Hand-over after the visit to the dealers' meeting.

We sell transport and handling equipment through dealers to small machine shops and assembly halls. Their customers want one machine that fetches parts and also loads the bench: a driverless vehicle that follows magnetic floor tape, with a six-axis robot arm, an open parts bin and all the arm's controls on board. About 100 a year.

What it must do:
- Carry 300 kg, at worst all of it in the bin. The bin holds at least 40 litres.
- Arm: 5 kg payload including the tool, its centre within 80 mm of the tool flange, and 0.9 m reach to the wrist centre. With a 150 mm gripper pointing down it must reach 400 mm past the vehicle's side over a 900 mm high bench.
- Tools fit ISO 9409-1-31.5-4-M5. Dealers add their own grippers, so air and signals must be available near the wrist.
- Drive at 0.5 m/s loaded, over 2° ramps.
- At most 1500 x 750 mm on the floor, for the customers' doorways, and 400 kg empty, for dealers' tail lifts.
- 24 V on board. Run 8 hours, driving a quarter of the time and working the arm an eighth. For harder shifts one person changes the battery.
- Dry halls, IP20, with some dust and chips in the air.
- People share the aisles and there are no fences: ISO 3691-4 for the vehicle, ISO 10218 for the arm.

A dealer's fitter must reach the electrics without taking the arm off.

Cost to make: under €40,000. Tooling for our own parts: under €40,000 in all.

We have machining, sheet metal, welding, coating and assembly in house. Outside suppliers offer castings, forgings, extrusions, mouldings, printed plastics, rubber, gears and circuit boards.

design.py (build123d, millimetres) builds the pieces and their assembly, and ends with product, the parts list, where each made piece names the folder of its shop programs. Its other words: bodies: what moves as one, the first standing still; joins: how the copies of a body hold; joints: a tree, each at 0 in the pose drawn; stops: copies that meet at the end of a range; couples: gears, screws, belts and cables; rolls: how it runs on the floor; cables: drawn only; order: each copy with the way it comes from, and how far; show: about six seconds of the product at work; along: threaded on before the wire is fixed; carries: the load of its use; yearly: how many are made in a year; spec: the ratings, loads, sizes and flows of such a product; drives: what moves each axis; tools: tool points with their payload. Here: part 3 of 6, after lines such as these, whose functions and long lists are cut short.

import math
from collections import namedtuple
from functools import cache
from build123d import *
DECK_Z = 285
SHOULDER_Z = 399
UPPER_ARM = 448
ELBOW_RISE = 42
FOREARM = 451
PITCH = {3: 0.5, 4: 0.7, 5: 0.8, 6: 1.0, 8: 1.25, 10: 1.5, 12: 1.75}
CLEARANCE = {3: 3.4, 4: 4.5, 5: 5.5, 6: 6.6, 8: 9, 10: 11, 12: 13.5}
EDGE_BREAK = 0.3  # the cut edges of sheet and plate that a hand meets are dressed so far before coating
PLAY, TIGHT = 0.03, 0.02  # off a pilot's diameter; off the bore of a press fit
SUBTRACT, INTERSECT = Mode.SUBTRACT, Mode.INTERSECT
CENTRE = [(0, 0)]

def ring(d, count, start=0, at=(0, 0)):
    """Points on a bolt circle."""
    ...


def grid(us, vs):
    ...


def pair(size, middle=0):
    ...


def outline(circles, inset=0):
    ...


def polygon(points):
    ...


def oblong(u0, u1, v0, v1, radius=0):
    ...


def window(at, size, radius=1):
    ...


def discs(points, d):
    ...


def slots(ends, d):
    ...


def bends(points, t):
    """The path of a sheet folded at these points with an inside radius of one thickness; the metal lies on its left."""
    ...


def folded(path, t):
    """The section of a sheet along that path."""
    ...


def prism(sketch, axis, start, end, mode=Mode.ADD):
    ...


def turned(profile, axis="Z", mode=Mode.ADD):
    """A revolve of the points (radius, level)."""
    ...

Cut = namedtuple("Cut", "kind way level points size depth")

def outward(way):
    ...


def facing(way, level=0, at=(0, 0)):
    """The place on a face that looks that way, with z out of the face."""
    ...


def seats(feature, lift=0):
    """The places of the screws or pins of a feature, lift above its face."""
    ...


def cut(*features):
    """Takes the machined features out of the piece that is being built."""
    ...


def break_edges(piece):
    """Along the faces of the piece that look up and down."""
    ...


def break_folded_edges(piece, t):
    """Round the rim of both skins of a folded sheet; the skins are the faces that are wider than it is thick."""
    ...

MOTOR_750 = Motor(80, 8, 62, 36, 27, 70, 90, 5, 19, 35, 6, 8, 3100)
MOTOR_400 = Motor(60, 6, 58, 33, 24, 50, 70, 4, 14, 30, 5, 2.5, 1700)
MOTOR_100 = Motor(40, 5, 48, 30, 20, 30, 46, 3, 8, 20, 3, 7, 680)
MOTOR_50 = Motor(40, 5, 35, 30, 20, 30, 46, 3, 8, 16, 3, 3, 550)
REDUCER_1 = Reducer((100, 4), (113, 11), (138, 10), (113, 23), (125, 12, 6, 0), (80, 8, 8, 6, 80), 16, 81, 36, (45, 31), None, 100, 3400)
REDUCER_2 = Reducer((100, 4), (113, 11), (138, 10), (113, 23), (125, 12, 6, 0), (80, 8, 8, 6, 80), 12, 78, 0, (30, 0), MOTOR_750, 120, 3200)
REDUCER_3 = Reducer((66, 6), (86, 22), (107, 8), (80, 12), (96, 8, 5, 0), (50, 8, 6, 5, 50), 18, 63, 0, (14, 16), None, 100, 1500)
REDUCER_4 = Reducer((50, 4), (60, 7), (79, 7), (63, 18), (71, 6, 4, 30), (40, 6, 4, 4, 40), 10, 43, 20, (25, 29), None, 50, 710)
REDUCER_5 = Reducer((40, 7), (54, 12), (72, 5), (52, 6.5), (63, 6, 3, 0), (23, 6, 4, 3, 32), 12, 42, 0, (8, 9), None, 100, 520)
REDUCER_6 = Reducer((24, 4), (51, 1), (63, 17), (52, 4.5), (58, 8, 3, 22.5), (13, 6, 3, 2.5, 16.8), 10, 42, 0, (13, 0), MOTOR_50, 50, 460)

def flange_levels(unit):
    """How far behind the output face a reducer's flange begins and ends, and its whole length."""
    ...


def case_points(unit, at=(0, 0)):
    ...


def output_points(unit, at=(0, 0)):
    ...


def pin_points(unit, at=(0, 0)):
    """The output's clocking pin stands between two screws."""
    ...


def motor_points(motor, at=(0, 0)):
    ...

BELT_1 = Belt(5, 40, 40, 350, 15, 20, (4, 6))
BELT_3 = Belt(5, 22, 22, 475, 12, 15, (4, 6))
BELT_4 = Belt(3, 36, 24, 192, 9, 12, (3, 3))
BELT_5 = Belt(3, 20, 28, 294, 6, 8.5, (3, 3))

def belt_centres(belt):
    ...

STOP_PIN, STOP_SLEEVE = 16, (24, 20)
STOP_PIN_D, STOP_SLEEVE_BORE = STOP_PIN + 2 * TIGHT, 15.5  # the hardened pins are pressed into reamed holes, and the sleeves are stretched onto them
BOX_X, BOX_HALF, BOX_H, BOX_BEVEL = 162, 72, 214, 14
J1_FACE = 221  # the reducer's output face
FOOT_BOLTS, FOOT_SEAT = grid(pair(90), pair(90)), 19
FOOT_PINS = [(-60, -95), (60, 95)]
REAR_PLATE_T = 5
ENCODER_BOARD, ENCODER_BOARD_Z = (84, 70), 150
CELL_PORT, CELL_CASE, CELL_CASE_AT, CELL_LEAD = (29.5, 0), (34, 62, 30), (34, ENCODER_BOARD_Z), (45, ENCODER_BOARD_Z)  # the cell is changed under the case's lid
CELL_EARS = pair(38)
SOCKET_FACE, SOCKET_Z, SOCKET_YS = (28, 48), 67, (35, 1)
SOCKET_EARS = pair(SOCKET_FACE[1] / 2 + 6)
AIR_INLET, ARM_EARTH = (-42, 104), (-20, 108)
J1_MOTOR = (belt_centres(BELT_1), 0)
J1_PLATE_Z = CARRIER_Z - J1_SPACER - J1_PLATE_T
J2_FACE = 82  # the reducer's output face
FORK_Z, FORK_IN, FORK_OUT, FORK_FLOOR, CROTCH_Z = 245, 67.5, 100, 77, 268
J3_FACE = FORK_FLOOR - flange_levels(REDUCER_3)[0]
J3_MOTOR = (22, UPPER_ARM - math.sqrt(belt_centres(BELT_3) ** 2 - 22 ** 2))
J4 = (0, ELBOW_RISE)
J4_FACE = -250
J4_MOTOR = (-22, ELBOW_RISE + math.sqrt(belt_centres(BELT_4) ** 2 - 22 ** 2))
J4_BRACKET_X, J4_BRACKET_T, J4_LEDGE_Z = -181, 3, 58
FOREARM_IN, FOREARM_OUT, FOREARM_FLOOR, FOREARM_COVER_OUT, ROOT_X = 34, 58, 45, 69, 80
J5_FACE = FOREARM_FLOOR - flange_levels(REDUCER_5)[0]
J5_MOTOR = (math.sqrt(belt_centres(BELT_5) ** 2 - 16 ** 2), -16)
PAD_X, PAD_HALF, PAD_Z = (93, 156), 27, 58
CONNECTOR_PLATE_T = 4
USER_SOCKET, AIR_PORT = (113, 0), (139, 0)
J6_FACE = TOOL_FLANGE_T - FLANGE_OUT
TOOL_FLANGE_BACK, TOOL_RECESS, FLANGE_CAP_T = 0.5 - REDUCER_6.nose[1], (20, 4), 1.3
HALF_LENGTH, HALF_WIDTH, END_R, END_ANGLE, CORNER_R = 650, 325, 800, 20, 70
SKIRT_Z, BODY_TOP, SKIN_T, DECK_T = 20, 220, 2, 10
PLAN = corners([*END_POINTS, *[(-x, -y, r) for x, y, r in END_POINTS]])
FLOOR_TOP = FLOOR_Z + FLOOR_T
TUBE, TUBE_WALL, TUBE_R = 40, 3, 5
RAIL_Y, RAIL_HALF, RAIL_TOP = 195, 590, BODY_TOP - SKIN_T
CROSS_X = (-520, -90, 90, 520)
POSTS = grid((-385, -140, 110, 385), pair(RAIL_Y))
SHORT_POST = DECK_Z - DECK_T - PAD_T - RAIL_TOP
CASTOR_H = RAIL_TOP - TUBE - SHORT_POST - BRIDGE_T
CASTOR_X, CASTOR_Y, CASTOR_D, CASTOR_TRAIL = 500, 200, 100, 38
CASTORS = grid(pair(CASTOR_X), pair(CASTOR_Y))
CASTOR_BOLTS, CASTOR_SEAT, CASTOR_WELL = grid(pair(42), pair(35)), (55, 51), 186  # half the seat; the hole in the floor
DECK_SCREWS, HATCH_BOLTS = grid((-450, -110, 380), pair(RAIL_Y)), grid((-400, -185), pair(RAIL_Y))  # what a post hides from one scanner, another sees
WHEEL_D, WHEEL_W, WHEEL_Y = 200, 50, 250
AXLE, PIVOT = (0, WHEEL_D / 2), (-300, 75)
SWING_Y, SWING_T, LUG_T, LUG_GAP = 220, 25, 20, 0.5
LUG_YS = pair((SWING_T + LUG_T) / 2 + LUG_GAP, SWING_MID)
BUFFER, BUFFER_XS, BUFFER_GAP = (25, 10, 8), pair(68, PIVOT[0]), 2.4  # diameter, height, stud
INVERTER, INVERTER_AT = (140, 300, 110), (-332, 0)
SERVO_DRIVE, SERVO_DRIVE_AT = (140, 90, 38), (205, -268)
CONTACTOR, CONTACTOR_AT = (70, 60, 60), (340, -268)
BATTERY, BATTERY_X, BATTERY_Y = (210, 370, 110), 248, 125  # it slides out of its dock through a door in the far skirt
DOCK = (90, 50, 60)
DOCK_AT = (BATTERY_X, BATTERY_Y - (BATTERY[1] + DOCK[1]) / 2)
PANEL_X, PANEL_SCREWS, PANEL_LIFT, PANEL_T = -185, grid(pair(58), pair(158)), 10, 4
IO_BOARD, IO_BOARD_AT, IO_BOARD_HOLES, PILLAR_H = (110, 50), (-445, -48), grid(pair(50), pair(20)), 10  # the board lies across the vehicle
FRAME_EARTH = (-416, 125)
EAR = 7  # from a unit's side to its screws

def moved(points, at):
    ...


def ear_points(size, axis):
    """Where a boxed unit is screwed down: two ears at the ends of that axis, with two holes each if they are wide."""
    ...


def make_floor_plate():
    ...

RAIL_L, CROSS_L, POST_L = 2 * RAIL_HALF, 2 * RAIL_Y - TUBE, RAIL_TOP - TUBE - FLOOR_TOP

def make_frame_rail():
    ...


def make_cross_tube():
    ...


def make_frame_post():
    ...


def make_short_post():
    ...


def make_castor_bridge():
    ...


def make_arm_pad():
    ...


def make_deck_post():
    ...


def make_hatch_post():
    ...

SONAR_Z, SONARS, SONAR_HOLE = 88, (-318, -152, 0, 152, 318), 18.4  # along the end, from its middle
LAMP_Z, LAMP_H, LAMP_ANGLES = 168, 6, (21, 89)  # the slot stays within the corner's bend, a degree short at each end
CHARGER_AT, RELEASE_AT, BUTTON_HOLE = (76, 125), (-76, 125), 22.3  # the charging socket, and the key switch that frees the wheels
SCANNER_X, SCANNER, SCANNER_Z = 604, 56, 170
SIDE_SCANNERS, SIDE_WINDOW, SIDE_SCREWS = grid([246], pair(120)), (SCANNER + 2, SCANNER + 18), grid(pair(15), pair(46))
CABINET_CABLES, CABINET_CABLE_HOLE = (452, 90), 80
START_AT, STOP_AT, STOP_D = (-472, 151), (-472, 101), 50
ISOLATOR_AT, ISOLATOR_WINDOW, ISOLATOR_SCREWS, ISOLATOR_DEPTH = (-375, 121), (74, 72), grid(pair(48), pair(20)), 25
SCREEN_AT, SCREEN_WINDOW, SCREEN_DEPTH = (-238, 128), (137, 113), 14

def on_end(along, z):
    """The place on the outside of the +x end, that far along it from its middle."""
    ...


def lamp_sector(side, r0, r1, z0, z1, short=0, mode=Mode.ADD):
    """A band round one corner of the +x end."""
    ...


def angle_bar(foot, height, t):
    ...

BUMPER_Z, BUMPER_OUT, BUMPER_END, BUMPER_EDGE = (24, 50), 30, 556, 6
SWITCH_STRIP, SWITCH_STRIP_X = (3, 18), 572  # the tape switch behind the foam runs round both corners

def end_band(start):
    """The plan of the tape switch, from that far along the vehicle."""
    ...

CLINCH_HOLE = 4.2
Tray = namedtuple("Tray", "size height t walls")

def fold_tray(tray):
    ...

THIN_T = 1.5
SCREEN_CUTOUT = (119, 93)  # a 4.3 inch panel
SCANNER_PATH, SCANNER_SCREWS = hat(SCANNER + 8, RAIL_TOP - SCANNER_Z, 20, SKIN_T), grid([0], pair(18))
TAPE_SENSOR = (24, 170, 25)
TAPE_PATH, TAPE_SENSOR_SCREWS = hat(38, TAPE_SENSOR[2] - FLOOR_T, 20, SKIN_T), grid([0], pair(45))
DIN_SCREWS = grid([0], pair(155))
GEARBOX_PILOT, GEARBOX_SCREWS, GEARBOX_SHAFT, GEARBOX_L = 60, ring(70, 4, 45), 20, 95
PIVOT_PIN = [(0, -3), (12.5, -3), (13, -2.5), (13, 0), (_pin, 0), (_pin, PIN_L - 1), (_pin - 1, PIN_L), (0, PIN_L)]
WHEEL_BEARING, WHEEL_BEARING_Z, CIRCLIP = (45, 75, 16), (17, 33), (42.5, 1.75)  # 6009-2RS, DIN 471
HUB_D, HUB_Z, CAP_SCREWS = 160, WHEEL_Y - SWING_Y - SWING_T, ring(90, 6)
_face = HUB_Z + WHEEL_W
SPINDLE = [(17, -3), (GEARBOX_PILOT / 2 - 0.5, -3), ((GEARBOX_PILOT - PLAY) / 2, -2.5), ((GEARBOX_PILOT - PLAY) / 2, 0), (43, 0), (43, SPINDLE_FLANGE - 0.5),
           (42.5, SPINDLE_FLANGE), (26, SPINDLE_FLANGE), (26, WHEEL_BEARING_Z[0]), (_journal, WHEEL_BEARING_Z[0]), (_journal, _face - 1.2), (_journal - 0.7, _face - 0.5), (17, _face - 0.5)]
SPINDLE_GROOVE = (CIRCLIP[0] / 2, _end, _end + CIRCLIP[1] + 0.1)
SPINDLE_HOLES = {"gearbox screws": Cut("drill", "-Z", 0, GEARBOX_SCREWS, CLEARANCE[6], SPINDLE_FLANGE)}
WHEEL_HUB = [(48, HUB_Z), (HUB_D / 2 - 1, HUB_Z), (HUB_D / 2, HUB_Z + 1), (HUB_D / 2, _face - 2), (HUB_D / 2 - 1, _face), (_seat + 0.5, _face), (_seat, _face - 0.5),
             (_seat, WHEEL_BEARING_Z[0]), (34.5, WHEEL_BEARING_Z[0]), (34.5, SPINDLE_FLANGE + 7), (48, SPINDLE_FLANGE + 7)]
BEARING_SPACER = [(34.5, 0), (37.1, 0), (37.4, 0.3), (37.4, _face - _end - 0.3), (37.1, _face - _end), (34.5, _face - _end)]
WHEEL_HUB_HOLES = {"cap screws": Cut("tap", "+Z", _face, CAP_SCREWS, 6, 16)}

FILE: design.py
DRIVE_CAP = [(GEARBOX_SHAFT / 2 + 0.5, -19), (15.5, -19), (16, -18.5), (16, _face), (52, _face), (52, _face + 5.5), (51.5, _face + 6), (13.2, _face + 6), (13.2, 17),
             (GEARBOX_SHAFT / 2, 17), (GEARBOX_SHAFT / 2, -18.5)]
DRIVE_CAP_HOLES = {"hub screws": Cut("drill", "+Z", _face + 6, CAP_SCREWS, CLEARANCE[6], 6)}


def keyway(shaft, key, z0, z1, mode):
    """A DIN 6885 key on the +x side of a shaft, or its slot in a hub."""
    prism(oblong(0, shaft / 2 + 0.42 * key + (0.2 if mode == SUBTRACT else 0), -key / 2, key / 2), "Z", z0, z1, mode)


@cache
def make_pivot_pin():
    with BuildPart() as pin:
        turned(PIVOT_PIN)
    return pin.part


@cache
def make_spindle():
    root, z0, z1 = SPINDLE_GROOVE
    with BuildPart() as spindle:
        turned(SPINDLE)
        turned([(root, z0), (30, z0), (30, z1), (root, z1)], mode=SUBTRACT)
        cut(*SPINDLE_HOLES.values())
    return spindle.part


@cache
def make_wheel_hub():
    with BuildPart() as hub:
        turned(WHEEL_HUB)
        cut(*WHEEL_HUB_HOLES.values())
    return hub.part


@cache
def make_bearing_spacer():
    with BuildPart() as spacer:
        turned(BEARING_SPACER)
    return spacer.part


@cache
def make_drive_cap():
    with BuildPart() as cap:
        turned(DRIVE_CAP)
        keyway(GEARBOX_SHAFT, 6, -19, 17, SUBTRACT)
        cut(*DRIVE_CAP_HOLES.values())
    return cap.part


# ---------------------------------------------------------------- deck, bin and cabinet
HATCH = (208, 284, -211, 211, 6)  # it ends just short of the cabinet, and lies on two ledges that are welded under the deck
HATCH_SCREW_X, HATCH_MID = 224, (HATCH[0] + HATCH[1]) / 2
HATCH_LEDGE, HATCH_LEDGE_Y = (96, 42, 8), 201
FRONT_HATCH = (-420, -128, -211, 211, 6)  # under the bin, on four posts of the frame
CABLE_NOTCH = (174, -15, 53, 3)  # its closed end, its sides and its corners; the arm's cables come up here
CORNER_HOLES, CABLE_HOLE_AT = grid(pair(562), pair(282)), (160, -102)
BIN, BIN_X, BIN_SCREWS = Tray((400, 600), 200, SKIN_T, ("-X", "+X", "-Y", "+Y")), -375, grid(pair(130), (-240, 60))
CABINET, CABINET_X = (325, 450, 447), 447.5
# four screws hold the cabinet from outside: two in tongues of its floor under the door, two in lugs on its back
TONGUE, CABINET_LUG, CABINET_LUG_W = (40, 28), (30, 30, 4), 40
TONGUE_SCREWS = grid(pair(70), [CABINET[1] / 2 + 15])
CABINET_LUGS = grid([CABINET[0] / 2], pair(100))
CABINET_LUG_HOLE = Cut("drill", "+Z", CABINET_LUG[2], [(0, 18)], CLEARANCE[8] + 1, CABINET_LUG[2])
CABINET_LUG_SCREWS = moved(CABINET_LUGS, CABINET_LUG_HOLE.points[0][::-1])
DECK = {
    "post screws": Cut("sink", "+Z", DECK_T, DECK_SCREWS, 8, DECK_T),
    "foot pins": Cut("ream", "+Z", DECK_T, FOOT_PINS, 8, DECK_T),
    "bin screws": Cut("thread", "+Z", DECK_T, moved(BIN_SCREWS[:3], (BIN_X, 0)), 6, DECK_T),
    "cabinet screws": Cut("thread", "+Z", DECK_T, moved([*TONGUE_SCREWS, *CABINET_LUG_SCREWS], (CABINET_X, 0)), 8, DECK_T),
}
DECK_HATCH = {"ledge screws": Cut("sink", "+Z", DECK_T, grid([HATCH_SCREW_X], pair(RAIL_Y)), 5, DECK_T)}
FRONT_HATCH_CUTS = {"post screws": Cut("sink", "+Z", DECK_T, HATCH_BOLTS, 5, DECK_T), "bin screw": Cut("thread", "+Z", DECK_T, moved(BIN_SCREWS[3:], (BIN_X, 0)), 6, DECK_T)}
HATCH_LEDGE_THREAD = Cut("thread", "+Z", HATCH_LEDGE[2], [(HATCH_SCREW_X - HATCH_MID, RAIL_Y - HATCH_LEDGE_Y)], 5, HATCH_LEDGE[2])


@cache
def make_deck():
    with BuildPart() as deck:
        prism(outline(PLAN), "Z", 0, DECK_T)
        for opening in (oblong(*HATCH), oblong(CABLE_NOTCH[0], HATCH_MID, *CABLE_NOTCH[1:]), oblong(*FRONT_HATCH), discs(CORNER_HOLES, 20), discs([CABLE_HOLE_AT], 32),
                        discs([CABINET_CABLES], CABINET_CABLE_HOLE)):
            prism(opening, "Z", 0, DECK_T, SUBTRACT)
        break_edges(deck)
        prism(discs(FOOT_BOLTS, CLEARANCE[12]), "Z", 0, DECK_T, SUBTRACT)
        cut(*DECK.values())
    return deck.part


def hatch_plate(opening, features):
    x0, x1, y0, y1, radius = opening
    with BuildPart() as hatch:
        prism(oblong(x0 + 1, x1 - 1, y0 + 1, y1 - 1, radius - 1), "Z", 0, DECK_T)
        break_edges(hatch)
        cut(*features.values())
    return hatch.part


@cache
def make_deck_hatch():
    return hatch_plate(HATCH, DECK_HATCH)


@cache
def make_front_hatch():
    return hatch_plate(FRONT_HATCH, FRONT_HATCH_CUTS)


@cache
def make_hatch_ledge():
    with BuildPart() as ledge:
        prism(window((0, 0), HATCH_LEDGE, 6), "Z", 0, HATCH_LEDGE[2])
        cut(HATCH_LEDGE_THREAD)
    return ledge.part


@cache
def make_bin():
    with BuildPart() as box:
        fold_tray(BIN)
        chamfer(box.edges().filter_by_position(Axis.Z, BIN.height / 2, BIN.height).filter_by(lambda edge: edge.length > 2 * BIN.t), EDGE_BREAK)
        prism(discs(BIN_SCREWS, CLEARANCE[6]), "Z", 0, BIN.t, SUBTRACT)
    return box.part


# the cabinet's origin is the middle of its floor; its end plates are drawn in (x, z)
_x, _y, _z = CABINET[0] / 2, CABINET[1] / 2, CABINET[2]
CABINET_SPAN = (-_y, _y - SKIN_T)
CABINET_TOP_PATH = bends([(_x, _z), (-_x, _z), (-_x, THIN_T)], THIN_T)
CABINET_FLOOR_PATH = bends([(-_x, 0), (_x, 0), (_x, _z - THIN_T)], THIN_T)
ANTENNA_AT, ANTENNA_STUD = (108, 405), 14  # high on the outside of the cabinet's back, in the open
CABINET_EARTH, DOOR_EARTH, STUD = (125, 30), (120, 100), (5, 12)
TONGUES = Sketch([oblong(*pair(TONGUE[0] / 2, x), _y - 10, _y + TONGUE[1], 4) for x, _ in TONGUE_SCREWS])
CABINET_FLOOR_HOLES = [discs(TONGUE_SCREWS, CLEARANCE[8] + 1), discs([CABINET_EARTH], STUD[0]), discs(moved([CABINET_CABLES], (-CABINET_X, 0)), CABINET_CABLE_HOLE)]
CABINET_INSIDE = oblong(THIN_T - _x, _x - THIN_T, THIN_T, _z - THIN_T, THIN_T)
FAN_HOOD = Tray((223, 343), 44, THIN_T, ("-X", "+X", "-Y"))
FILTER_MAT, FILTER_MAGNET = (219, 40, 20), (200, 2, 20)  # pushed up into the hood's open foot, where the magnet strip on its frame holds it
AT_FILTER = Pos(0, -_y, (_z - FAN_HOOD.size[1]) / 2 + 20)
FAN, FAN_SCREWS = 120, grid(pair(52.5), pair(52.5, _z / 2))
END_T = 5  # both end plates are tapped
MOUNTS, MOUNT_H = grid(pair(85), (64, 384)), 40  # the pillars of the controller
DOOR_SCREWS = grid(pair(152), (60, _z / 2, _z - 60))
# the door's controls
DOOR_CONTROLS = {"Cabinet stop button": (105, 410), "Brake button": (105, 250), "Mode switch": (55, 250), "Pendant socket": (-105, 250)}
CABINET_END = {"fan screws": Cut("thread", "+Z", END_T, FAN_SCREWS, 4, END_T), "pillars": Cut("thread", "+Z", END_T, MOUNTS, 5, END_T)}
DOOR_FRAME = {"door screws": Cut("thread", "+Z", END_T, DOOR_SCREWS, 5, END_T)}
# the controller's modules (width, height, depth) and where they hang
ARM_DRIVE, WRIST_DRIVE = (42, 136, 170), (32, 136, 170)
ARM_DRIVES = [*[(ARM_DRIVE, (x, 295)) for x in (-114, -63, -12)], *[(WRIST_DRIVE, (x, 295)) for x in (34, 75, 116)]]
MODULES = {"Arm computer": ((66, 100, 190), (-95, 140)), "Brake supply": ((60, 100, 130), (0, 140)), "Mains unit": ((66, 100, 120), (95, 140))}
MODULE_SCREWS = [p for size, at in (*ARM_DRIVES, *MODULES.values()) for p in moved(ear_points(size, "Y"), at)]
DRIVE_PLATE = {"module screws": Cut("thread", "+Z", PANEL_T, MODULE_SCREWS, 4, PANEL_T)}


@cache
def make_cabinet_top():
    with BuildPart() as top:
        prism(folded(CABINET_TOP_PATH, THIN_T), "Y", *CABINET_SPAN)
        break_folded_edges(top, THIN_T)
    return top.part


@cache
def make_cabinet_floor():
    with BuildPart() as floor:
        prism(folded(CABINET_FLOOR_PATH, THIN_T), "Y", *CABINET_SPAN)
        prism(TONGUES, "Z", 0, THIN_T)
        break_folded_edges(floor, THIN_T)
        for sketch in CABINET_FLOOR_HOLES:
            prism(sketch, "Z", 0, THIN_T, SUBTRACT)
        prism(discs([ANTENNA_AT], BUTTON_HOLE), "X", _x - THIN_T, _x, SUBTRACT)
    return floor.part


@cache
def make_cabinet_lug():
    with BuildPart() as lug:
        prism(angle_bar(*CABINET_LUG), "X", *pair(CABINET_LUG_W / 2))
        cut(CABINET_LUG_HOLE)
    return lug.part


@cache
def make_cabinet_end():
    with BuildPart() as end:
        prism(CABINET_INSIDE, "Z", 0, END_T)
        bars = [(round(math.sqrt((FAN / 2 - 6) ** 2 - z ** 2)), _z / 2 + z) for z in range(-48, 49, 12)]  # the fan's guard
        prism(slots([((-x, z), (x, z)) for x, z in bars], 8), "Z", 0, END_T, SUBTRACT)
        cut(*CABINET_END.values())
    return end.part


@cache
def make_door_frame():
    with BuildPart() as frame:
        prism(CABINET_INSIDE, "Z", 0, END_T)
        prism(oblong(-143, 143, 20, _z - 20, 6), "Z", 0, END_T, SUBTRACT)
        cut(*DOOR_FRAME.values())
    return frame.part


@cache
def make_cabinet_door():
    with BuildPart() as door:
        prism(oblong(-_x, _x, 12, _z, 3), "Z", 0, SKIN_T)
        prism(slots([((x - 35, z), (x + 35, z)) for x, z in grid(pair(48), range(290, 380, 14))], 6), "Z", 0, SKIN_T, SUBTRACT)  # air outlet
        break_edges(door)
        prism(discs(DOOR_CONTROLS.values(), BUTTON_HOLE), "Z", 0, SKIN_T, SUBTRACT)
        prism(discs(DOOR_SCREWS, CLEARANCE[5] + 0.5), "Z", 0, SKIN_T, SUBTRACT)
        prism(discs([DOOR_EARTH], STUD[0]), "Z", 0, SKIN_T, SUBTRACT)
    return door.part


@cache
def make_fan_hood():
    with BuildPart() as hood:
        fold_tray(FAN_HOOD)
        chamfer(hood.faces().sort_by(Axis.Y)[-1].edges().filter_by(lambda edge: edge.length > 1.2 * THIN_T), EDGE_BREAK)  # round its open foot
    return hood.part


@cache
def make_drive_plate():
    with BuildPart() as plate:
        prism(oblong(-140, 140, 42, _z - 42, 6), "Z", 0, PANEL_T)
        prism(discs(MOUNTS, CLEARANCE[5] + 0.5), "Z", 0, PANEL_T, SUBTRACT)
        cut(*DRIVE_PLATE.values())
    return plate.part


# ---------------------------------------------------------------- bought parts, modelled to their sizes
CAP_HEAD = {3: 5.5, 4: 7, 5: 8.5, 6: 10, 8: 13, 10: 16, 12: 18}
SOCKET = {3: 2.5, 4: 3, 5: 4, 6: 5, 8: 6, 10: 8, 12: 10}


def hexagon(flats):
    return polygon(ring(flats / math.cos(math.pi / 6), 6))


@cache
def round_part(*profile):
    with BuildPart() as part:
        turned(profile)
    return part.part


def sleeve(bore, d, length):
    return round_part((bore / 2, 0), (d / 2, 0), (d / 2, length), (bore / 2, length))


def headed(d, length, head, top, key):
    tip = min(0.12 * d, 0.6)
    with BuildPart() as screw:
        turned([(0, -length), (d / 2 - tip, -length), (d / 2, tip - length), *head, (0, top)])
        prism(hexagon(key), "Z", top - 0.4 * d, top, SUBTRACT)
    return screw.part


@cache
def cap_screw(d, length):
    r = CAP_HEAD[d] / 2
    return headed(d, length, [(d / 2, 0), (r, 0), (r, 0.9 * d), (0.9 * r, d)], d, SOCKET[d])


@cache
def button_screw(d, length):
    r = {6: 10.5, 8: 14}.get(d, 1.9 * d) / 2
    return headed(d, length, [(d / 2, 0), (r, 0), (r, 0.08 * d), (0.85 * r, 0.27 * d), (0.42 * r, 0.55 * d)], 0.55 * d, 0.62 * d)


@cache
def flat_screw(d, length):
    return headed(d, length, [(d / 2, -0.62 * d), (1.12 * d, 0)], 0, 0.62 * d)


@cache
def set_screw(d, length):
    return headed(d, length, [(d / 2, 0)], 0, d / 2)


def dowel(d, length):
    return round_part((0, 0), (0.4 * d, 0), (d / 2, 0.1 * d), (d / 2, length - 0.1 * d), (0.4 * d, length), (0, length))


@cache
def nut(d, flats, height, collar=0):
    with BuildPart() as part:
        prism(hexagon(flats), "Z", 0, height)
        if collar:
            turned([(0, height), (0.47 * flats, height), (0.4 * flats, height + collar), (0, height + collar)])
        prism(discs(CENTRE, d), "Z", 0, height + collar, SUBTRACT)
    return part.part


def male(d, pitch, z0, z1):
    return {"male": True, "d": d, "pitch": pitch, "from": [0, 0, z0], "to": [0, 0, z1]}


def female(d, pitch, z0, z1):
    return {**male(d, pitch, z0, z1), "male": False}


PILLARS = {3: (5.5, 5), 5: (10, 5), 6: (10, 10)}  # thread: across flats, stud


@cache
def pillar(size, height):
    with BuildPart() as part:
        prism(hexagon(PILLARS[size][0]), "Z", 0, height)
        prism(discs(CENTRE, size), "Z", -PILLARS[size][1], 0)
        prism(discs(CENTRE, size), "Z", height - 2 * size - 1, height, SUBTRACT)
    return part.part

def pillar_threads(size, height):
    return [male(size, PITCH[size], 0, -PILLARS[size][1]), female(size, PITCH[size], height, height - 2 * size - 1)]


def race(size):
    """Where a sealed ball bearing's rings meet."""
    r, depth, width = size[0] / 2, (size[1] - size[0]) / 2, size[2]
    return [(r + 0.3 * depth, 0.5), (r + 0.3 * depth, 0.35 * width), (r + 0.2 * depth, width / 2), (r + 0.3 * depth, 0.65 * width), (r + 0.3 * depth, width - 0.5)]


def inner_ring(size):
    (r, _), *groove, _ = race(size)
    bore, width = size[0] / 2, size[2]
    return round_part((bore + 0.3, 0), (r, 0), *groove, (r, width), (bore + 0.3, width), (bore, width - 0.3), (bore, 0.3))


def outer_ring(size):
    """With the balls and seals."""
    r, width = size[1] / 2, size[2]
    lip = r - 0.15 * (size[1] - size[0])
    return round_part((lip, 0.5), (lip, 0), (r - 0.3, 0), (r, 0.3), (r, width - 0.3), (r - 0.3, width), (lip, width), (lip, width - 0.5),
                      *[(x + 0.03, z) for x, z in race(size)[::-1]])


def motor_levels(motor):
    """Where stator, brake and encoder end."""
    return -motor.stator, -motor.stator - motor.brake, -motor.stator - motor.brake - motor.encoder


@cache
def stator(motor):
    half, end, r = motor.side / 2, -motor.stator, motor.shaft / 2 + 0.03
    with BuildPart() as part:
        prism(oblong(-half, half, -half, half), "Z", end, 0)
        prism(discs(CENTRE, min(1.3 * motor.side, 51 if motor.side == 40 else 200)), "Z", end, 0, INTERSECT)
        prism(discs(motor_points(motor), CAP_HEAD[motor.screw] + 1.5), "Z", end, -motor.flange, SUBTRACT)
        prism(discs(ring(motor.circle + motor.side / 4, 4, 45), motor.side / 4 + 4), "Z", end, -motor.flange, SUBTRACT)
        prism(discs(motor_points(motor), CLEARANCE[motor.screw]), "Z", -motor.flange, 0, SUBTRACT)
        turned([(0, 0), ((motor.pilot - PLAY) / 2, 0), ((motor.pilot - PLAY) / 2, 2), (motor.pilot / 2 - 0.5, 2.5), (0, 2.5)])
        turned([(0, 3), (r, 3), (r, -motor.flange - 4), (0.55 * half, -motor.flange - 4), (0.55 * half, end + 4), (r, end + 4), (r, end), (0, end)], mode=SUBTRACT)
    return part.part


@cache
def rotor(motor):
    r, drum, (end, brake, tail) = motor.shaft / 2, 0.275 * motor.side - 0.4, motor_levels(motor)
    with BuildPart() as part:
        turned([(0, tail + 8), (r, tail + 8), (r, brake + 10), (1.3 * drum, brake + 10), (1.3 * drum, brake + 13), (r, brake + 13), (r, end + 4.1), (drum, end + 4.1),
                (drum, -motor.flange - 4.1), (r, -motor.flange - 4.1), (r, motor.reach - 0.5), (r - 0.5, motor.reach), (0, motor.reach)])
        keyway(motor.shaft, motor.key, 0.35 * motor.reach, motor.reach - 1, Mode.ADD)
    return part.part


def socket_box(motor, z0, z1):
    prism(oblong(*pair(max(0.12 * motor.side, 6)), 0.3 * motor.side, motor.side / 2 + motor.socket, 1), "Z", z0, z1)


@cache
def brake(motor, reach=0):
    """With the socket for the motor's and the brake's leads, which may reach so far back beside the encoder."""
    r, disc, (end, back, _) = motor.shaft / 2 + 0.3, 0.37 * motor.side, motor_levels(motor)
    with BuildPart() as part:
        socket_box(motor, back + 8, end - 6)
        if reach:
            prism(oblong(*pair(0.12 * motor.side), 0.45 * motor.side, motor.side / 2 + motor.socket, 1), "Z", back - reach, back + 8)
        prism(discs(CENTRE, 0.95 * motor.side), "Z", back, end)
        prism(discs(motor_points(motor), CAP_HEAD[motor.screw] + 1.5), "Z", back, end, SUBTRACT)
        turned([(0, end), (r, end), (r, back + 13.3), (disc, back + 13.3), (disc, back + 9.7), (r, back + 9.7), (r, back), (0, back)], mode=SUBTRACT)
    return part.part


@cache
def encoder(motor):
    r, (_, back, tail) = 0.375 * motor.side, motor_levels(motor)
    with BuildPart() as part:
        turned([(0, tail), (r, tail, 2), (r, back), (motor.shaft / 2 + 0.3, back), (motor.shaft / 2 + 0.3, tail + 7), (0, tail + 7)])
        if motor is not MOTOR_50:  # the smallest motor has one socket for both its cables
            socket_box(motor, tail + 5, back - 4)
    return part.part


def roller_race(unit):
    """The crossed-roller bearing between a reducer's output and its case."""
    r, top = max(unit.nose[0], unit.cup + 2) / 2, -unit.nose[1]
    middle = (top - unit.plate) / 2
    return [(r, top - 0.1), (r, middle + 1), (r + 1, middle), (r, middle - 1), (r, -unit.plate)]


def flexspline_taps(unit):
    return Cut("thread", "+Z", 0, output_points(unit), unit.output[2], unit.plate - 1)


def motor_taps(unit):
    return Cut("thread", "-Z", -flange_levels(unit)[2], motor_points(unit.motor), unit.motor.screw, unit.motor.flange + 2)


@cache
def circular_spline(unit):
    front, back, length = flange_levels(unit)
    top, cup, shaft = -unit.nose[1], unit.cup / 2 + 0.05, unit.shaft[0] / 2 + 0.03
    body, flange, rear = (unit.front[0] - PLAY) / 2, unit.flange[0] / 2, (unit.rear[0] - PLAY) / 2
    inside = [(r + 0.03, z) for r, z in roller_race(unit)[1:-1]]
    r = inside[0][0]
    with BuildPart() as part:
        turned([(r + 1.5, top - 0.9), (r + 1.5, top), (body - 0.5, top), (body, top - 0.5), (body, -front), (flange, -front), (flange, -back), (rear, -back), (rear, 0.5 - length),
                (rear - 0.5, -length), (shaft, -length), (shaft, 4 - length), (cup, 4 - length), (cup, -unit.plate - 0.2), (r, -unit.plate - 0.2), *inside[::-1], (r, top - 0.9)])
        cut(Cut("drill", "+Z", -front, case_points(unit), CLEARANCE[unit.case[2]], back - front))
        if unit.motor:
            cut(motor_taps(unit), Cut("spot", "-Z", -length, CENTRE, unit.motor.pilot, 2.8))
    return part.part


def output_seal(unit):
    r, top = roller_race(unit)[0][0], -unit.nose[1]
    return round_part((r + 0.03, top - 0.9), (r + 1.53, top - 0.9), (r + 1.53, top - 0.1), (r + 0.03, top - 0.1))


@cache
def flexspline(unit):
    """With the output flange and its clocking pin."""
    nose, cup, mouth, race_ = (unit.nose[0] - PLAY) / 2, unit.cup / 2, 4.3 - flange_levels(unit)[2], roller_race(unit)
    with BuildPart() as part:
        turned([(unit.hollow / 2, 0), (nose - 0.4, 0), (nose, -0.4), (nose, race_[0][1]), *race_, (cup, -unit.plate), (cup, mouth), (cup - 0.8, mouth),
                (cup - 0.8, -unit.plate), (unit.hollow / 2, -unit.plate)])
        cut(flexspline_taps(unit))
        add(Pos(*pin_points(unit)[0], -1) * dowel(unit.output[3] - 0.02, unit.output[3] + 2))
    return part.part


def shaft_key(unit):
    return 3 if unit.shaft[0] in (8, 25) else 5


@cache
def wave_generator(unit):
    length, r, cam = flange_levels(unit)[2], unit.shaft[0] / 2, unit.cup / 2 - 0.85
    top, bore = -unit.plate - 0.3, unit.motor.shaft / 2 if unit.motor else unit.hollow / 2
    end = 3 - length if unit.motor else -length - unit.shaft[1]
    with BuildPart() as part:
        turned([(bore, top), (r, top), (r, 10 - length), (cam, 10 - length), (cam, 4.1 - length), (r, 4.1 - length), (r, end + 0.5), (r - 0.5, end), (bore, end)])
        if unit.motor:
            keyway(unit.motor.shaft, unit.motor.key, end, top, SUBTRACT)
        else:
            prism(oblong(r - 1, r + 0.42 * shaft_key(unit), *pair(shaft_key(unit) / 2)), "Z", end + 1, end + 7)
    return part.part


def pulley_radius(belt, teeth):
    return belt.pitch * teeth / (2 * math.pi) - 0.12 * belt.pitch


def pulley_tap(belt, teeth, bore):
    r = pulley_radius(belt, teeth)
    return Cut("thread", "+Y", r, [(0, belt.face / 2)], belt.screw[0], r - bore / 2 + 0.5)


@cache
def pulley(belt, teeth, bore, key, flanged, hub=0):
    """An HTD pulley with a keyed bore; its set screw sinks below the teeth."""
    r, rim = pulley_radius(belt, teeth), (belt.face - belt.width - 1) / 2
    with BuildPart() as part:
        prism(discs(CENTRE, 2 * r), "Z", 0, belt.face)
        prism(discs(ring(2 * r - 0.3 * belt.pitch, teeth), 0.58 * belt.pitch), "Z", 0, belt.face, SUBTRACT)
        for z in (0, belt.face - rim) if flanged else ():
            prism(discs(CENTRE, 2 * r + belt.pitch), "Z", z, z + rim)
        if hub:
            prism(discs(CENTRE, 1.7 * bore), "Z", -hub, 0)
        prism(discs(CENTRE, bore), "Z", -hub, belt.face, SUBTRACT)
        keyway(bore, key, -hub, belt.face, SUBTRACT)
        cut(pulley_tap(belt, teeth, bore))
    return part.part


def driven_pulley(belt, unit):
    return pulley(belt, belt.driven, unit.shaft[0], shaft_key(unit), True)


def motor_pulley(belt, motor, hub=0):
    return pulley(belt, belt.driving, motor.shaft, motor.key, False, hub)


@cache
def toothed_belt(belt):
    """Drawn by its back; the teeth lie in the pulleys' grooves."""
    wheels = [(0, 0, pulley_radius(belt, belt.driven)), (belt_centres(belt), 0, pulley_radius(belt, belt.driving))]
    with BuildPart() as part:
        prism(outline(wheels, -0.35 * belt.pitch), "Z", *pair(belt.width / 2))
        prism(outline(wheels), "Z", *pair(belt.width / 2), SUBTRACT)
    return part.part


# the wheels' planetary gearbox; z = 0 is its output face
GEARBOX_TAPS = (Cut("thread", "+Z", 0, GEARBOX_SCREWS, 6, 14), Cut("thread", "-Z", -GEARBOX_L, motor_points(MOTOR_400), 4, 9))


@cache
def gearbox_case():
    r, pilot = GEARBOX_SHAFT / 2 + 0.03, (GEARBOX_PILOT - PLAY) / 2
    with BuildPart() as part:
        turned([(r, 3), (pilot - 0.5, 3), (pilot, 2.5), (pilot, 0), (40, 0), (40, 3 - GEARBOX_L), (39, -GEARBOX_L), (MOTOR_400.pilot / 2, -GEARBOX_L), (MOTOR_400.pilot / 2, 3 - GEARBOX_L),
                (12.03, 3 - GEARBOX_L), (12.03, -70), (31, -70), (31, -24), (r, -24)])
        cut(*GEARBOX_TAPS)
    return part.part


@cache
def gearbox_carrier():
    r = GEARBOX_SHAFT / 2
    with BuildPart() as part:
        turned([(0, 40), (r - 0.5, 40), (r, 39.5), (r, -24.1), (30.5, -24.1), (30.5, -69.9), (6.05, -69.9), (6.05, -45), (0, -45)])
        keyway(GEARBOX_SHAFT, 6, 10, 38, Mode.ADD)
    return part.part


@cache
def gearbox_sun():
    with BuildPart() as part:
        turned([(0, -45.1), (6, -45.1), (6, -70.1), (12, -70.1), (12, 3.2 - GEARBOX_L), (0, 3.2 - GEARBOX_L)])
        prism(discs(CENTRE, MOTOR_400.shaft), "Z", -GEARBOX_L, -71, SUBTRACT)
        keyway(MOTOR_400.shaft, MOTOR_400.key, -GEARBOX_L, -71, SUBTRACT)
    return part.part


WHEEL_MOTOR = MOTOR_400._replace(reach=23, socket=8, grams=1900)


@cache
def circlip():
    with BuildPart() as clip:
        prism(discs(CENTRE, 52), "Z", 0, CIRCLIP[1])
        prism(discs(CENTRE, CIRCLIP[0]), "Z", 0, CIRCLIP[1], SUBTRACT)
        prism(oblong(0, 30, -3, 3), "Z", 0, CIRCLIP[1], SUBTRACT)
    return clip.part


def tyre():
    r, band = WHEEL_D / 2, HUB_D / 2 - 2 * TIGHT
    return round_part((band, 0), (r - 4, 0), (r, 4), (r, WHEEL_W - 4), (r - 4, WHEEL_W), (band, WHEEL_W))


@cache
def castor_plate():
    with BuildPart() as part:
        prism(oblong(-54, 54, -47, 47, 10), "Z", -5, 0)
        turned([(0, -5), (12, -5), (12, -14), (18, -14), (18, -18), (0, -18)])
        prism(discs(CASTOR_BOLTS, CLEARANCE[8]), "Z", -5, 0, SUBTRACT)
    return part.part


CASTOR_AXLE = (CASTOR_TRAIL, CASTOR_D / 2 - CASTOR_H)


@cache
def castor_fork():
    with BuildPart() as part:
        prism(outline([(0, -40, 23), (*CASTOR_AXLE, 14), (14, -28, 9), (-14, -27, 9)]), "Y", -21, 21)
        prism(oblong(-40, 60, -16.1, 16.1), "Z", -CASTOR_H, -22, SUBTRACT)
        turned([(0, -22), (32, -22), (32, -5.05), (12.03, -5.05), (12.03, -13.95), (18.5, -13.95), (18.5, -18.5), (0, -18.5)])
        turned([(0, -18.5), (18.5, -18.5), (18.5, -13.95), (0, -13.95)], mode=SUBTRACT)
        prism(discs([CASTOR_AXLE], 12), "Y", -24, 24)
    return part.part


def castor_wheel():
    r = CASTOR_D / 2
    return round_part((6.03, -16), (12, -16), (14, -8), (r - 14, -8), (r - 12, -15), (r - 4, -15, 3), (r, -4, 20), (r, 4, 20), (r - 4, 15, 3), (r - 12, 15), (r - 14, 8), (14, 8), (12, 16), (6.03, 16))


def stop_sleeve():
    return sleeve(STOP_SLEEVE_BORE, *STOP_SLEEVE)


def flange_cap():
    r = TOOL_RECESS[0] / 2 + 2 * TIGHT
    return round_part((0, -FLANGE_CAP_T), (r - 0.4, -FLANGE_CAP_T), (r, 0.4 - FLANGE_CAP_T), (r, 0), (0, 0))


def rocker_buffer():
    d, height, stud = BUFFER
    return round_part((0, -stud), (2.4, -stud), (3, 0.6 - stud), (3, 0), (d / 2, 0), (d / 2, height), (0, height))


@cache
def boxed_unit(size, axis):
    """An electrical unit on two ears, with cooling grooves and a row of terminals on top."""
    length, width, height = size
    ears = (length / 2 + 2 * EAR * (axis == "X") - 1, width / 2 + 2 * EAR * (axis == "Y") - 1)
    with BuildPart() as unit:
        prism(window((0, 0), size, 3), "Z", 0, height)
        prism(oblong(*pair(ears[0]), *pair(ears[1]), 3), "Z", 0, 3)
        prism(discs(ear_points(size, axis), CLEARANCE[4]), "Z", 0, 3, SUBTRACT)
        prism(slots([((8 - length / 2, y), (length / 2 - 8, y)) for y in range(round(8 - width / 2), round(width / 2 - 24), 9)], 4), "Z", height - 2, height, SUBTRACT)
        prism(oblong(*pair(length / 2 - 5), width / 2 - 18, width / 2 - 4), "Z", height, height + 8)
    return unit.part


RAIL_DEVICE = (90, 70)  # across the rail, high
RAIL_DEVICES = {"Fuse block": (96, -110.5), "Safety relay": (68, -26.5), "Converter": (32, 25.5), "Vehicle controller": (90, 88.5), "Radio": (23, 147)}  # width, y


@cache
def din_rail():
    """EN 60715, 35 x 7.5."""
    with BuildPart() as rail:
        prism(polygon([(-13.5, 0), (13.5, 0), (13.5, 6.5), (17.5, 6.5), (17.5, 7.5), (12.5, 7.5), (12.5, 1), (-12.5, 1), (-12.5, 7.5), (-17.5, 7.5), (-17.5, 6.5), (-13.5, 6.5)]), "Y", -165, 165)
        prism(discs(DIN_SCREWS, CLEARANCE[4]), "Z", 0, 1, SUBTRACT)
    return rail.part


@cache
def rail_device(name):
    half, height = RAIL_DEVICE[0] / 2, RAIL_DEVICE[1]
    side = [(17.52, 7.5), (17.52, 6.48), (17, 6.48), (18, 3), (half, 3), (half, height - 18), (half - 16, height - 18), (half - 16, height, 3)]
    with BuildPart() as device:
        prism(polygon([*side, *[(-x, *rest) for x, *rest in side[::-1]]]), "Y", *pair(RAIL_DEVICES[name][0] / 2))
    return device.part


DOCK_PINS, DOCK_PIN = grid(pair(25), [30]), (12, 25)


@cache
def battery():
    """With the dock's sockets in one end, and a grip in the other."""
    end = BATTERY[1] / 2
    with BuildPart() as pack:
        Box(*BATTERY, align=(Align.CENTER, Align.CENTER, Align.MIN))
        fillet(pack.edges(), 5)
        prism(discs(moved(DOCK_PINS, (0, -SKIN_T)), DOCK_PIN[0] + 0.1), "Y", -end, DOCK_PIN[1] + 2 - end, SUBTRACT)
        prism(oblong(-55, 55, 30, 62, 10), "Y", end - 30, end, SUBTRACT)
        prism(oblong(-55, 55, 42, 82, 10), "Y", end - 30, end - 8, SUBTRACT)
    return pack.part


@cache
def battery_dock():
    d, reach, face = *DOCK_PIN, DOCK[1] / 2
    with BuildPart() as dock:
        add(boxed_unit(DOCK, "X"), rotation=(0, 0, 180))
        add([facing("+Y", face - 2, at) * dowel(d, reach + 2) for at in DOCK_PINS])
    return dock.part


SCANNER_TAPS, TAPE_TAPS = Cut("thread", "-Z", 0, SCANNER_SCREWS, 3, 8), Cut("thread", "+Z", TAPE_SENSOR[2], TAPE_SENSOR_SCREWS, 4, 9)
SCANNER_H = BODY_TOP + 4 - SCANNER_Z


@cache
def block(size, *taps):
    with BuildPart() as part:
        prism(window((0, 0), size, 4), "Z", 0, size[2])
        cut(*[Cut(*tap) for tap in taps])
    return part.part


def tapped_block(size, taps):
    return block(size, (*taps[:3], tuple(taps.points), *taps[4:]))


@cache
def scanner_head():
    with BuildPart() as head:
        prism(window((0, 0), (SCANNER - 1,) * 2, 4), "Z", 0, 3)
        turned([(0, 3), (24, 3), (22, 38, 3), (0, 38)])
        prism(discs(grid(pair(23), pair(23)), 5), "Z", 3, 4.5)  # the heads of its four screws
    return head.part


@cache
def corner_lamp():
    """A flexible LED strip, bent into a corner of the hood."""
    with BuildPart() as lamp:
        lamp_sector(1, CORNER_R - 7, CORNER_R - SKIN_T, *pair(7, LAMP_Z), 1)
        lamp_sector(1, CORNER_R - SKIN_T, CORNER_R + 0.8, *pair(LAMP_H / 2, LAMP_Z), 2.5)
    return lamp.part


@cache
def tape_switch():
    with BuildPart() as strip:
        prism(end_band(SWITCH_STRIP_X), "Z", BUMPER_Z[0] + 2, BUMPER_Z[0] + SWITCH_STRIP[1])
    return strip.part


@cache
def sonar():
    with BuildPart() as sensor:
        turned([(0, -36), (9, -36), (9, 13), (8, 14), (0, 14)])
        prism(hexagon(24), "Z", 0, 5)
    return sensor.part


BUTTON_DEPTH, STOP_DEPTH = 34, 24


def panel_unit(*head, depth=BUTTON_DEPTH):
    """A unit for a 22.3 hole; its head stands on z = 0."""
    return round_part((0, -depth), (11, -depth), (11, 0), *head)


def stop_button():
    return panel_unit((14, 0), (14, 5), (9, 6), (9, 11), (17, 11), (17, 17, 3), (9, 21, 20), (0, 21), depth=STOP_DEPTH)


def push_button():
    return panel_unit((13, 0), (13, 1.2), (11.5, 2), (10.5, 2), (10.5, 1.6), (0, 1.6))


def key_switch():
    return panel_unit((14, 0), (14, 5, 1), (8, 5), (8, 9, 1), (0, 9))


def capped_socket():
    return panel_unit((15, 0), (15, 8, 1), (0, 8))


ISOLATOR = (64, 64, 45)


@cache
def isolator_handle():
    with BuildPart() as handle:
        turned([(0, -14), (11, -14), (11, 0), (30, 0), (30, 9), (28, 10), (26, 10), (25, 16, 3), (0, 16)])
        prism(polygon([(-4, -24, 2), (4, -24, 2), (5, 30, 3), (-5, 30, 3)]), "Z", 10, 30)
    return handle.part


@cache
def isolator_switch():
    with BuildPart() as switch:
        prism(window((0, 0), ISOLATOR, 4), "Z", 0, ISOLATOR[2])
        prism(discs(CENTRE, 22), "Z", 0, 15, SUBTRACT)
    return switch.part


SCREEN, SCREEN_BEZEL, SCREEN_GLASS = (128, 102, 4), (128, 70, 0.8), (96, 54)


@cache
def screen_case():
    with BuildPart() as case:
        prism(window((0, 0), SCREEN, 2), "Z", 0, SCREEN[2])
        prism(window((0, 0), [size - 1 for size in SCREEN_CUTOUT], 2), "Z", -30, 0)
    return case.part


@cache
def frame(outer, inner, t):
    with BuildPart() as part:
        prism(window((0, 0), outer, 2), "Z", 0, t)
        if inner:
            prism(window((0, 0), inner, 2), "Z", 0, t, SUBTRACT)
    return part.part


def magnet_strip(size):
    with BuildPart() as part:
        Box(*size, align=(Align.CENTER, Align.CENTER, Align.MIN))
    return part.part


@cache
def fan():
    with BuildPart() as part:
        prism(window((0, 0), (FAN, FAN), 6), "Z", 0, 25)
        prism(discs(CENTRE, FAN - 5), "Z", 0, 25, SUBTRACT)
        prism(discs(CENTRE, 42), "Z", 0, 23)
        prism(slots([((0, 0), tip) for tip in ring(FAN - 6, 4, 45)], 5), "Z", 0, 3)
        prism(discs(moved(FAN_SCREWS, (0, -CABINET[2] / 2)), CLEARANCE[4]), "Z", 0, 25, SUBTRACT)
    return part.part


def grommet(grip):
    r = CABINET_CABLE_HOLE / 2
    return round_part((r - 3, -grip - 3), (r - 1, -grip - 3), (r + 0.8, -grip), (r, -grip), (r, 0), (r + 4, 0), (r + 4, 2), (r - 2, 2), (r - 3, 1))


def side_by_side(sizes, gap=1):
    """The middles of round things in a row that begins at 0."""
    return [sum(sizes[:k]) + k * gap + size / 2 for k, size in enumerate(sizes)]


# from the cabinet to the arm: six screened motor cables, six encoder cables, and the encoder board's supply
MOTOR_CABLES, DATA_CABLES = (8, 8, 7, 6, 6, 6), (5,) * 7
ENTRY_XS = (182, 193)  # under each plug they stand in two staggered rows
MOTOR_ENTRY, DATA_ENTRY = ([(ENTRY_XS[k % 2], y + step * (k - (len(row) - 1) / 2)) for k in range(len(row))] for row, y, step in zip((MOTOR_CABLES, DATA_CABLES), SOCKET_YS, (4.6, 3.3)))


@cache
def cable_entry():
    """It slides into the deck's notch with the cables in it, and the hatch keeps it there."""
    x0, y0, y1, radius = CABLE_NOTCH
    with BuildPart() as entry:
        prism(oblong(x0 - 3, HATCH[0], y0 - 3, y1 + 3, radius), "Z", -DECK_T - 2, 2)
        prism(oblong(x0 - 3, HATCH[0], y0 - 3, y1 + 3), "Z", -DECK_T, 0, SUBTRACT)
        prism(oblong(x0, HATCH[0], y0 - 0.2, y1 + 0.2, radius), "Z", -DECK_T, 0)
        for at, d in zip((*MOTOR_ENTRY, *DATA_ENTRY), (*MOTOR_CABLES, *DATA_CABLES)):
            prism(discs([at], d), "Z", -DECK_T - 2, 2, SUBTRACT)
    return entry.part


LUG_BARREL, EARTH_LUG_T = (17, 0, 2.5), 1


@cache
def earth_lug():
    with BuildPart() as lug:
        prism(outline([(0, 0, 5), (12, 0, 2.5)]), "Z", 0, EARTH_LUG_T)
        prism(oblong(9, LUG_BARREL[0], -2.5, 2.5), "Z", 0, 2 * LUG_BARREL[2])
        prism(discs(CENTRE, 5.3), "Z", 0, EARTH_LUG_T, SUBTRACT)
    return lug.part


def stud(d, length):
    return round_part((0, 0), (d / 2, 0), (d / 2, length - 0.6), (d / 2 - 0.6, length), (0, length))


def clinch_nut():
    return round_part((1.5, -0.9), (CLINCH_HOLE / 2, -0.9), (CLINCH_HOLE / 2, 0), (3.15, 0), (3.15, 1.5), (1.5, 1.5))


@cache
def user_socket():
    """With its square flange, its cap, and the eye of the cap's tether."""
    with BuildPart() as socket:
        turned([(0, -12), (6, -12), (6, 0), (13, 0), (13, 20, 1), (3.5, 20), (3.5, 26, 2.5), (0, 26)])
        prism(window((0, 0), (28, 28), 3), "Z", 0, 4)
        prism(outline([(0, 0, 3), (12, -4, 3.5)]), "Z", 22, 23)
        prism(discs([(12, -4)], 4), "Z", 22, 23, SUBTRACT)
    return socket.part


def air_port():
    return round_part((1.5, -9), (4, -9), (4, 0), (8, 0), (8, 4), (7, 4), (7, 17, 1), (1.5, 17))


@cache
def cell_case():
    with BuildPart() as case:
        prism(window((0, 0), CELL_CASE, 4), "Z", 0, CELL_CASE[2])
        prism(slots([grid([0], CELL_EARS)], 12), "Z", 0, 3)
        prism(discs(grid([0], CELL_EARS), CLEARANCE[4]), "Z", 0, 3, SUBTRACT)
    return case.part


# rectangular connectors that one knurled screw draws together; z = 0 is the rear plate's inner face, and z points outward
SOCKET_BACK, PLUG_PINS, PLUG_HOOD, JACK_SCREW_L = 18, (22, 42, 10), (32, 50, 32), 50
PLUG_END = REAR_PLATE_T + PLUG_HOOD[2]
JACK_TAP = Cut("thread", "+Z", REAR_PLATE_T - PLUG_PINS[2], CENTRE, 4, 11)


@cache
def arm_socket():
    with BuildPart() as socket:
        prism(window((0, 0), SOCKET_FACE, 3), "Z", -SOCKET_BACK, REAR_PLATE_T)
        prism(slots([grid([0], SOCKET_EARS)], 10), "Z", -3, 0)
        prism(discs(grid([0], SOCKET_EARS), CLEARANCE[4]), "Z", -3, 0, SUBTRACT)
        prism(window((0, 0), [size + 0.2 for size in PLUG_PINS], 2), "Z", JACK_TAP.level, REAR_PLATE_T, SUBTRACT)
        cut(JACK_TAP)
    return socket.part


@cache
def arm_plug():
    """Its hood grips the cables, which leave it downward."""
    with BuildPart() as plug:
        prism(window((0, 0), PLUG_HOOD, 3), "Z", REAR_PLATE_T, PLUG_END)
        prism(window((0, 0), PLUG_PINS, 2), "Z", JACK_TAP.level + 0.5, REAR_PLATE_T)
        prism(discs(CENTRE, CLEARANCE[4]), "Z", JACK_TAP.level, PLUG_END, SUBTRACT)
    return plug.part


def jack_screw():
    return round_part((0, -JACK_SCREW_L), (1.5, -JACK_SCREW_L), (2, 0.5 - JACK_SCREW_L), (2, 0), (4, 0), (4, 3), (8, 3), (8, 8, 1), (0, 8))


# ---------------------------------------------------------------- where things stand
HERE, TURNED = Pos(), Rot(0, 0, 180)
ENDS = (TURNED, HERE)  # nose, tail
SIDES = ("-Y", "+Y")  # near, far
AT_BASE = Pos(0, 0, DECK_Z)
AT_J2 = AT_BASE * Pos(0, 0, SHOULDER_Z)
AT_J3 = AT_J2 * Pos(0, 0, UPPER_ARM)
AT_WRIST = AT_J3 * Pos(-FOREARM, 0, ELBOW_RISE)
AT_DECK = Pos(0, 0, DECK_Z - DECK_T)
AT_CABINET = Pos(CABINET_X, 0, DECK_Z)
PANEL_IN, CABINET_IN = SKIN_T - HALF_WIDTH, END_T - CABINET[1] / 2
DRIVE_PLATE_Y = CABINET_IN + MOUNT_H + PANEL_T

GEAR_1 = AT_BASE * facing("+Z", J1_FACE)
GEAR_2 = AT_J2 * facing("-Y", -J2_FACE)
GEAR_3 = AT_J3 * facing("+Y", -J3_FACE) * Rot(0, 0, -45)
GEAR_4 = AT_J3 * facing("-X", J4_FACE, J4)
GEAR_5 = AT_WRIST * facing("+Y", -J5_FACE) * Rot(0, 0, -60)
GEAR_6 = AT_WRIST * facing("-X", J6_FACE)
DRIVE_1 = AT_BASE * facing("+Z", J1_PLATE_Z, J1_MOTOR) * Rot(0, 0, 90)
DRIVE_2 = GEAR_2 * Pos(0, 0, -flange_levels(REDUCER_2)[2]) * Rot(0, 0, -90)
DRIVE_3 = AT_J2 * facing("-Y", -FORK_FLOOR, J3_MOTOR) * TURNED
DRIVE_4 = AT_J3 * facing("-X", J4_BRACKET_X + J4_BRACKET_T, J4_MOTOR) * Rot(0, 0, -90)
DRIVE_5 = AT_WRIST * facing("-Y", -FOREARM_FLOOR, J5_MOTOR)
DRIVE_6 = GEAR_6 * Pos(0, 0, -flange_levels(REDUCER_6)[2]) * Rot(0, 0, -90)


def on_side(way, y, at):
    return facing(way, y * sum(outward(way)), at)


HUBS = [on_side(way, SWING_Y + SWING_T, AXLE) for way in SIDES]
GEARBOXES = [on_side(way, SWING_Y, AXLE) for way in SIDES]
WHEEL_DRIVES = [place * Pos(0, 0, -GEARBOX_L) * Rot(0, 0, -90) for place in GEARBOXES]
LUGS = [facing("-Y", side * y + LUG_T / 2, (PIVOT[0], FLOOR_TOP)) for y in LUG_YS for side in (-1, 1)]
CASTORS_AT = [Pos(x, y, CASTOR_H) for x, y in CASTORS]
SCANNERS_AT = [*[end * Pos(SCANNER_X, 0, SCANNER_Z) for end in ENDS], *[Pos(x, y, SCANNER_Z) * TURNED for x, y in SIDE_SCANNERS]]
SONARS_AT = [end * on_end(along, SONAR_Z) for end in ENDS for along in SONARS]
AT_ISOLATOR = facing("-Y", PANEL_IN + ISOLATOR_DEPTH, ISOLATOR_AT)
AT_STOP = facing("-Y", PANEL_IN + 20, STOP_AT)
AT_START = facing("-Y", -HALF_WIDTH, START_AT)
AT_SCREEN = facing("-Y", PANEL_IN + SCREEN_DEPTH, SCREEN_AT)
AT_ANTENNA = AT_CABINET * facing("+X", CABINET[0] / 2, ANTENNA_AT)
AT_CHARGER, AT_RELEASE = on_end(*CHARGER_AT), on_end(*RELEASE_AT)
AT_DOOR_CONTROLS = {name: AT_CABINET * facing("+Y", CABINET[1] / 2, at) for name, at in DOOR_CONTROLS.items()}
# the units that a ring nut holds, and what it draws tight
PANEL_NUTS = [(AT_STOP, SKIN_T), (AT_START, SKIN_T), (AT_CHARGER, SKIN_T + 0.14), (AT_ANTENNA, THIN_T), (AT_RELEASE, SKIN_T + 0.14),
              *[(place, SKIN_T) for place in AT_DOOR_CONTROLS.values()]]
AT_PANEL = Pos(PANEL_X, 0, FLOOR_TOP + PANEL_LIFT)
AT_REAR_PLATE = AT_BASE * facing("+X", BOX_X)
AT_ENCODER_BOARD = AT_BASE * facing("-X", BOX_X - PILLAR_H, (0, ENCODER_BOARD_Z))
AT_POWER, AT_SIGNAL = (AT_REAR_PLATE * Pos(y, SOCKET_Z) for y in SOCKET_YS)
AT_IO_BOARD = Pos(*IO_BOARD_AT, FLOOR_TOP + PILLAR_H) * Rot(0, 0, 90)
AT_INVERTER = Pos(*INVERTER_AT, FLOOR_TOP) * TURNED
AT_SERVO_DRIVE, AT_CONTACTOR, AT_DOCK = (Pos(*at, FLOOR_TOP) for at in (SERVO_DRIVE_AT, CONTACTOR_AT, DOCK_AT))
AT_ARM_DRIVES = [(AT_CABINET * facing("+Y", DRIVE_PLATE_Y, at), size) for size, at in ARM_DRIVES]
AT_MODULES = {name: (AT_CABINET * facing("+Y", DRIVE_PLATE_Y, at), size) for name, (size, at) in MODULES.items()}
AIR_PORTS = [(AT_BASE * facing("+X", BOX_X + REAR_PLATE_T, AIR_INLET), REAR_PLATE_T), (AT_WRIST * Pos(*AIR_PORT, PAD_Z + CONNECTOR_PLATE_T), CONNECTOR_PLATE_T)]
# the earth points of the frame and the arm, which take a screw, and of the cabinet and its door, which have a stud
EARTHS = [Pos(*FRAME_EARTH, FLOOR_TOP) * Rot(0, 0, -90), AT_BASE * facing("-X", BOX_X, ARM_EARTH),
          AT_CABINET * Pos(*CABINET_EARTH, THIN_T) * Rot(0, 0, -90), AT_CABINET * facing("-Y", CABINET_SPAN[1], DOOR_EARTH) * TURNED]


def input_end(gear, unit):
    return gear * Pos(0, 0, -flange_levels(unit)[2] - unit.shaft[1])


def pulley_places(gear, unit, drive, belt):
    """The reducer's pulley, the motor's pulley in line with it, and the belt round both."""
    driven = input_end(gear, unit)
    middle = (driven * Pos(0, 0, belt.face / 2)).position
    driving = drive * Pos(0, 0, Plane(drive).to_local_coords(middle).Z - belt.face / 2)
    return driven, driving, Plane(middle, (driving * Pos(0, 0, belt.face / 2)).position - middle, Plane(gear).z_dir).location


STAGE_1 = pulley_places(GEAR_1, REDUCER_1, DRIVE_1, BELT_1)
STAGE_3 = pulley_places(GEAR_3, REDUCER_3, DRIVE_3, BELT_3)
STAGE_4 = pulley_places(GEAR_4, REDUCER_4, DRIVE_4, BELT_4)
STAGE_5 = pulley_places(GEAR_5, REDUCER_5, DRIVE_5, BELT_5)
STAGES = {"J1": (STAGE_1, BELT_1, REDUCER_1, MOTOR_750), "J3": (STAGE_3, BELT_3, REDUCER_3, MOTOR_400),
          "J4": (STAGE_4, BELT_4, REDUCER_4, MOTOR_100), "J5": (STAGE_5, BELT_5, REDUCER_5, MOTOR_100)}


def pulley_screws(axis):
    """The places of the set screws in the reducer's and the motor's pulley."""
    places, belt, unit, motor = STAGES[axis]
    return [place * facing("+Y", shaft / 2 + belt.screw[1] - TIGHT, (0, belt.face / 2)) for place, shaft in zip(places, (unit.shaft[0], motor.shaft))]


def spread(place, way, level, points, piece):
    """Copies of a piece on the points of a face."""
    return [place * facing(way, level, at) * piece for at in points]


def fitted(place, feature, lift, piece):
    """Screws or pins in a feature's holes, lift above its face."""
    return [place * seat * piece for seat in seats(feature, lift)]


def motor_screws(place, motor, length):
    return spread(place, "-Z", -motor.flange, motor_points(motor), cap_screw(motor.screw, length))


if __name__ == "__main__":
    assembly = Compound(children=[
        # frame
        HERE * make_floor_plate(),  # Floor plate-1
        *[Pos(0, y, RAIL_TOP - TUBE / 2) * make_frame_rail() for y in pair(RAIL_Y)],  # Frame rail

        *[Pos(x, 0, RAIL_TOP - TUBE / 2) * Rot(-90, 0, 0) * make_cross_tube() for x in CROSS_X],  # Cross tube
        *[Pos(x, y, FLOOR_TOP + POST_L / 2) * make_frame_post() for x, y in POSTS],  # Frame post
        *[Pos(x, y, RAIL_TOP - TUBE - SHORT_POST / 2) * make_short_post() for x, y in grid([CASTOR_X], pair(RAIL_Y))],  # Short post
        *[Pos(x, y, RAIL_TOP + SHORT_POST / 2) * make_short_post() for x, y in FOOT_BOLTS],  # Short post
        Pos(CASTOR_X, 0, CASTOR_H) * make_castor_bridge(),  # Castor bridge-1
        Pos(0, 0, RAIL_TOP + SHORT_POST) * make_arm_pad(),  # Arm pad-1
        *[Pos(x, y, RAIL_TOP) * make_deck_post() for x, y in DECK_SCREWS],  # Deck post
        *[Pos(x, y, RAIL_TOP) * make_hatch_post() for x, y in HATCH_BOLTS],  # Hatch post
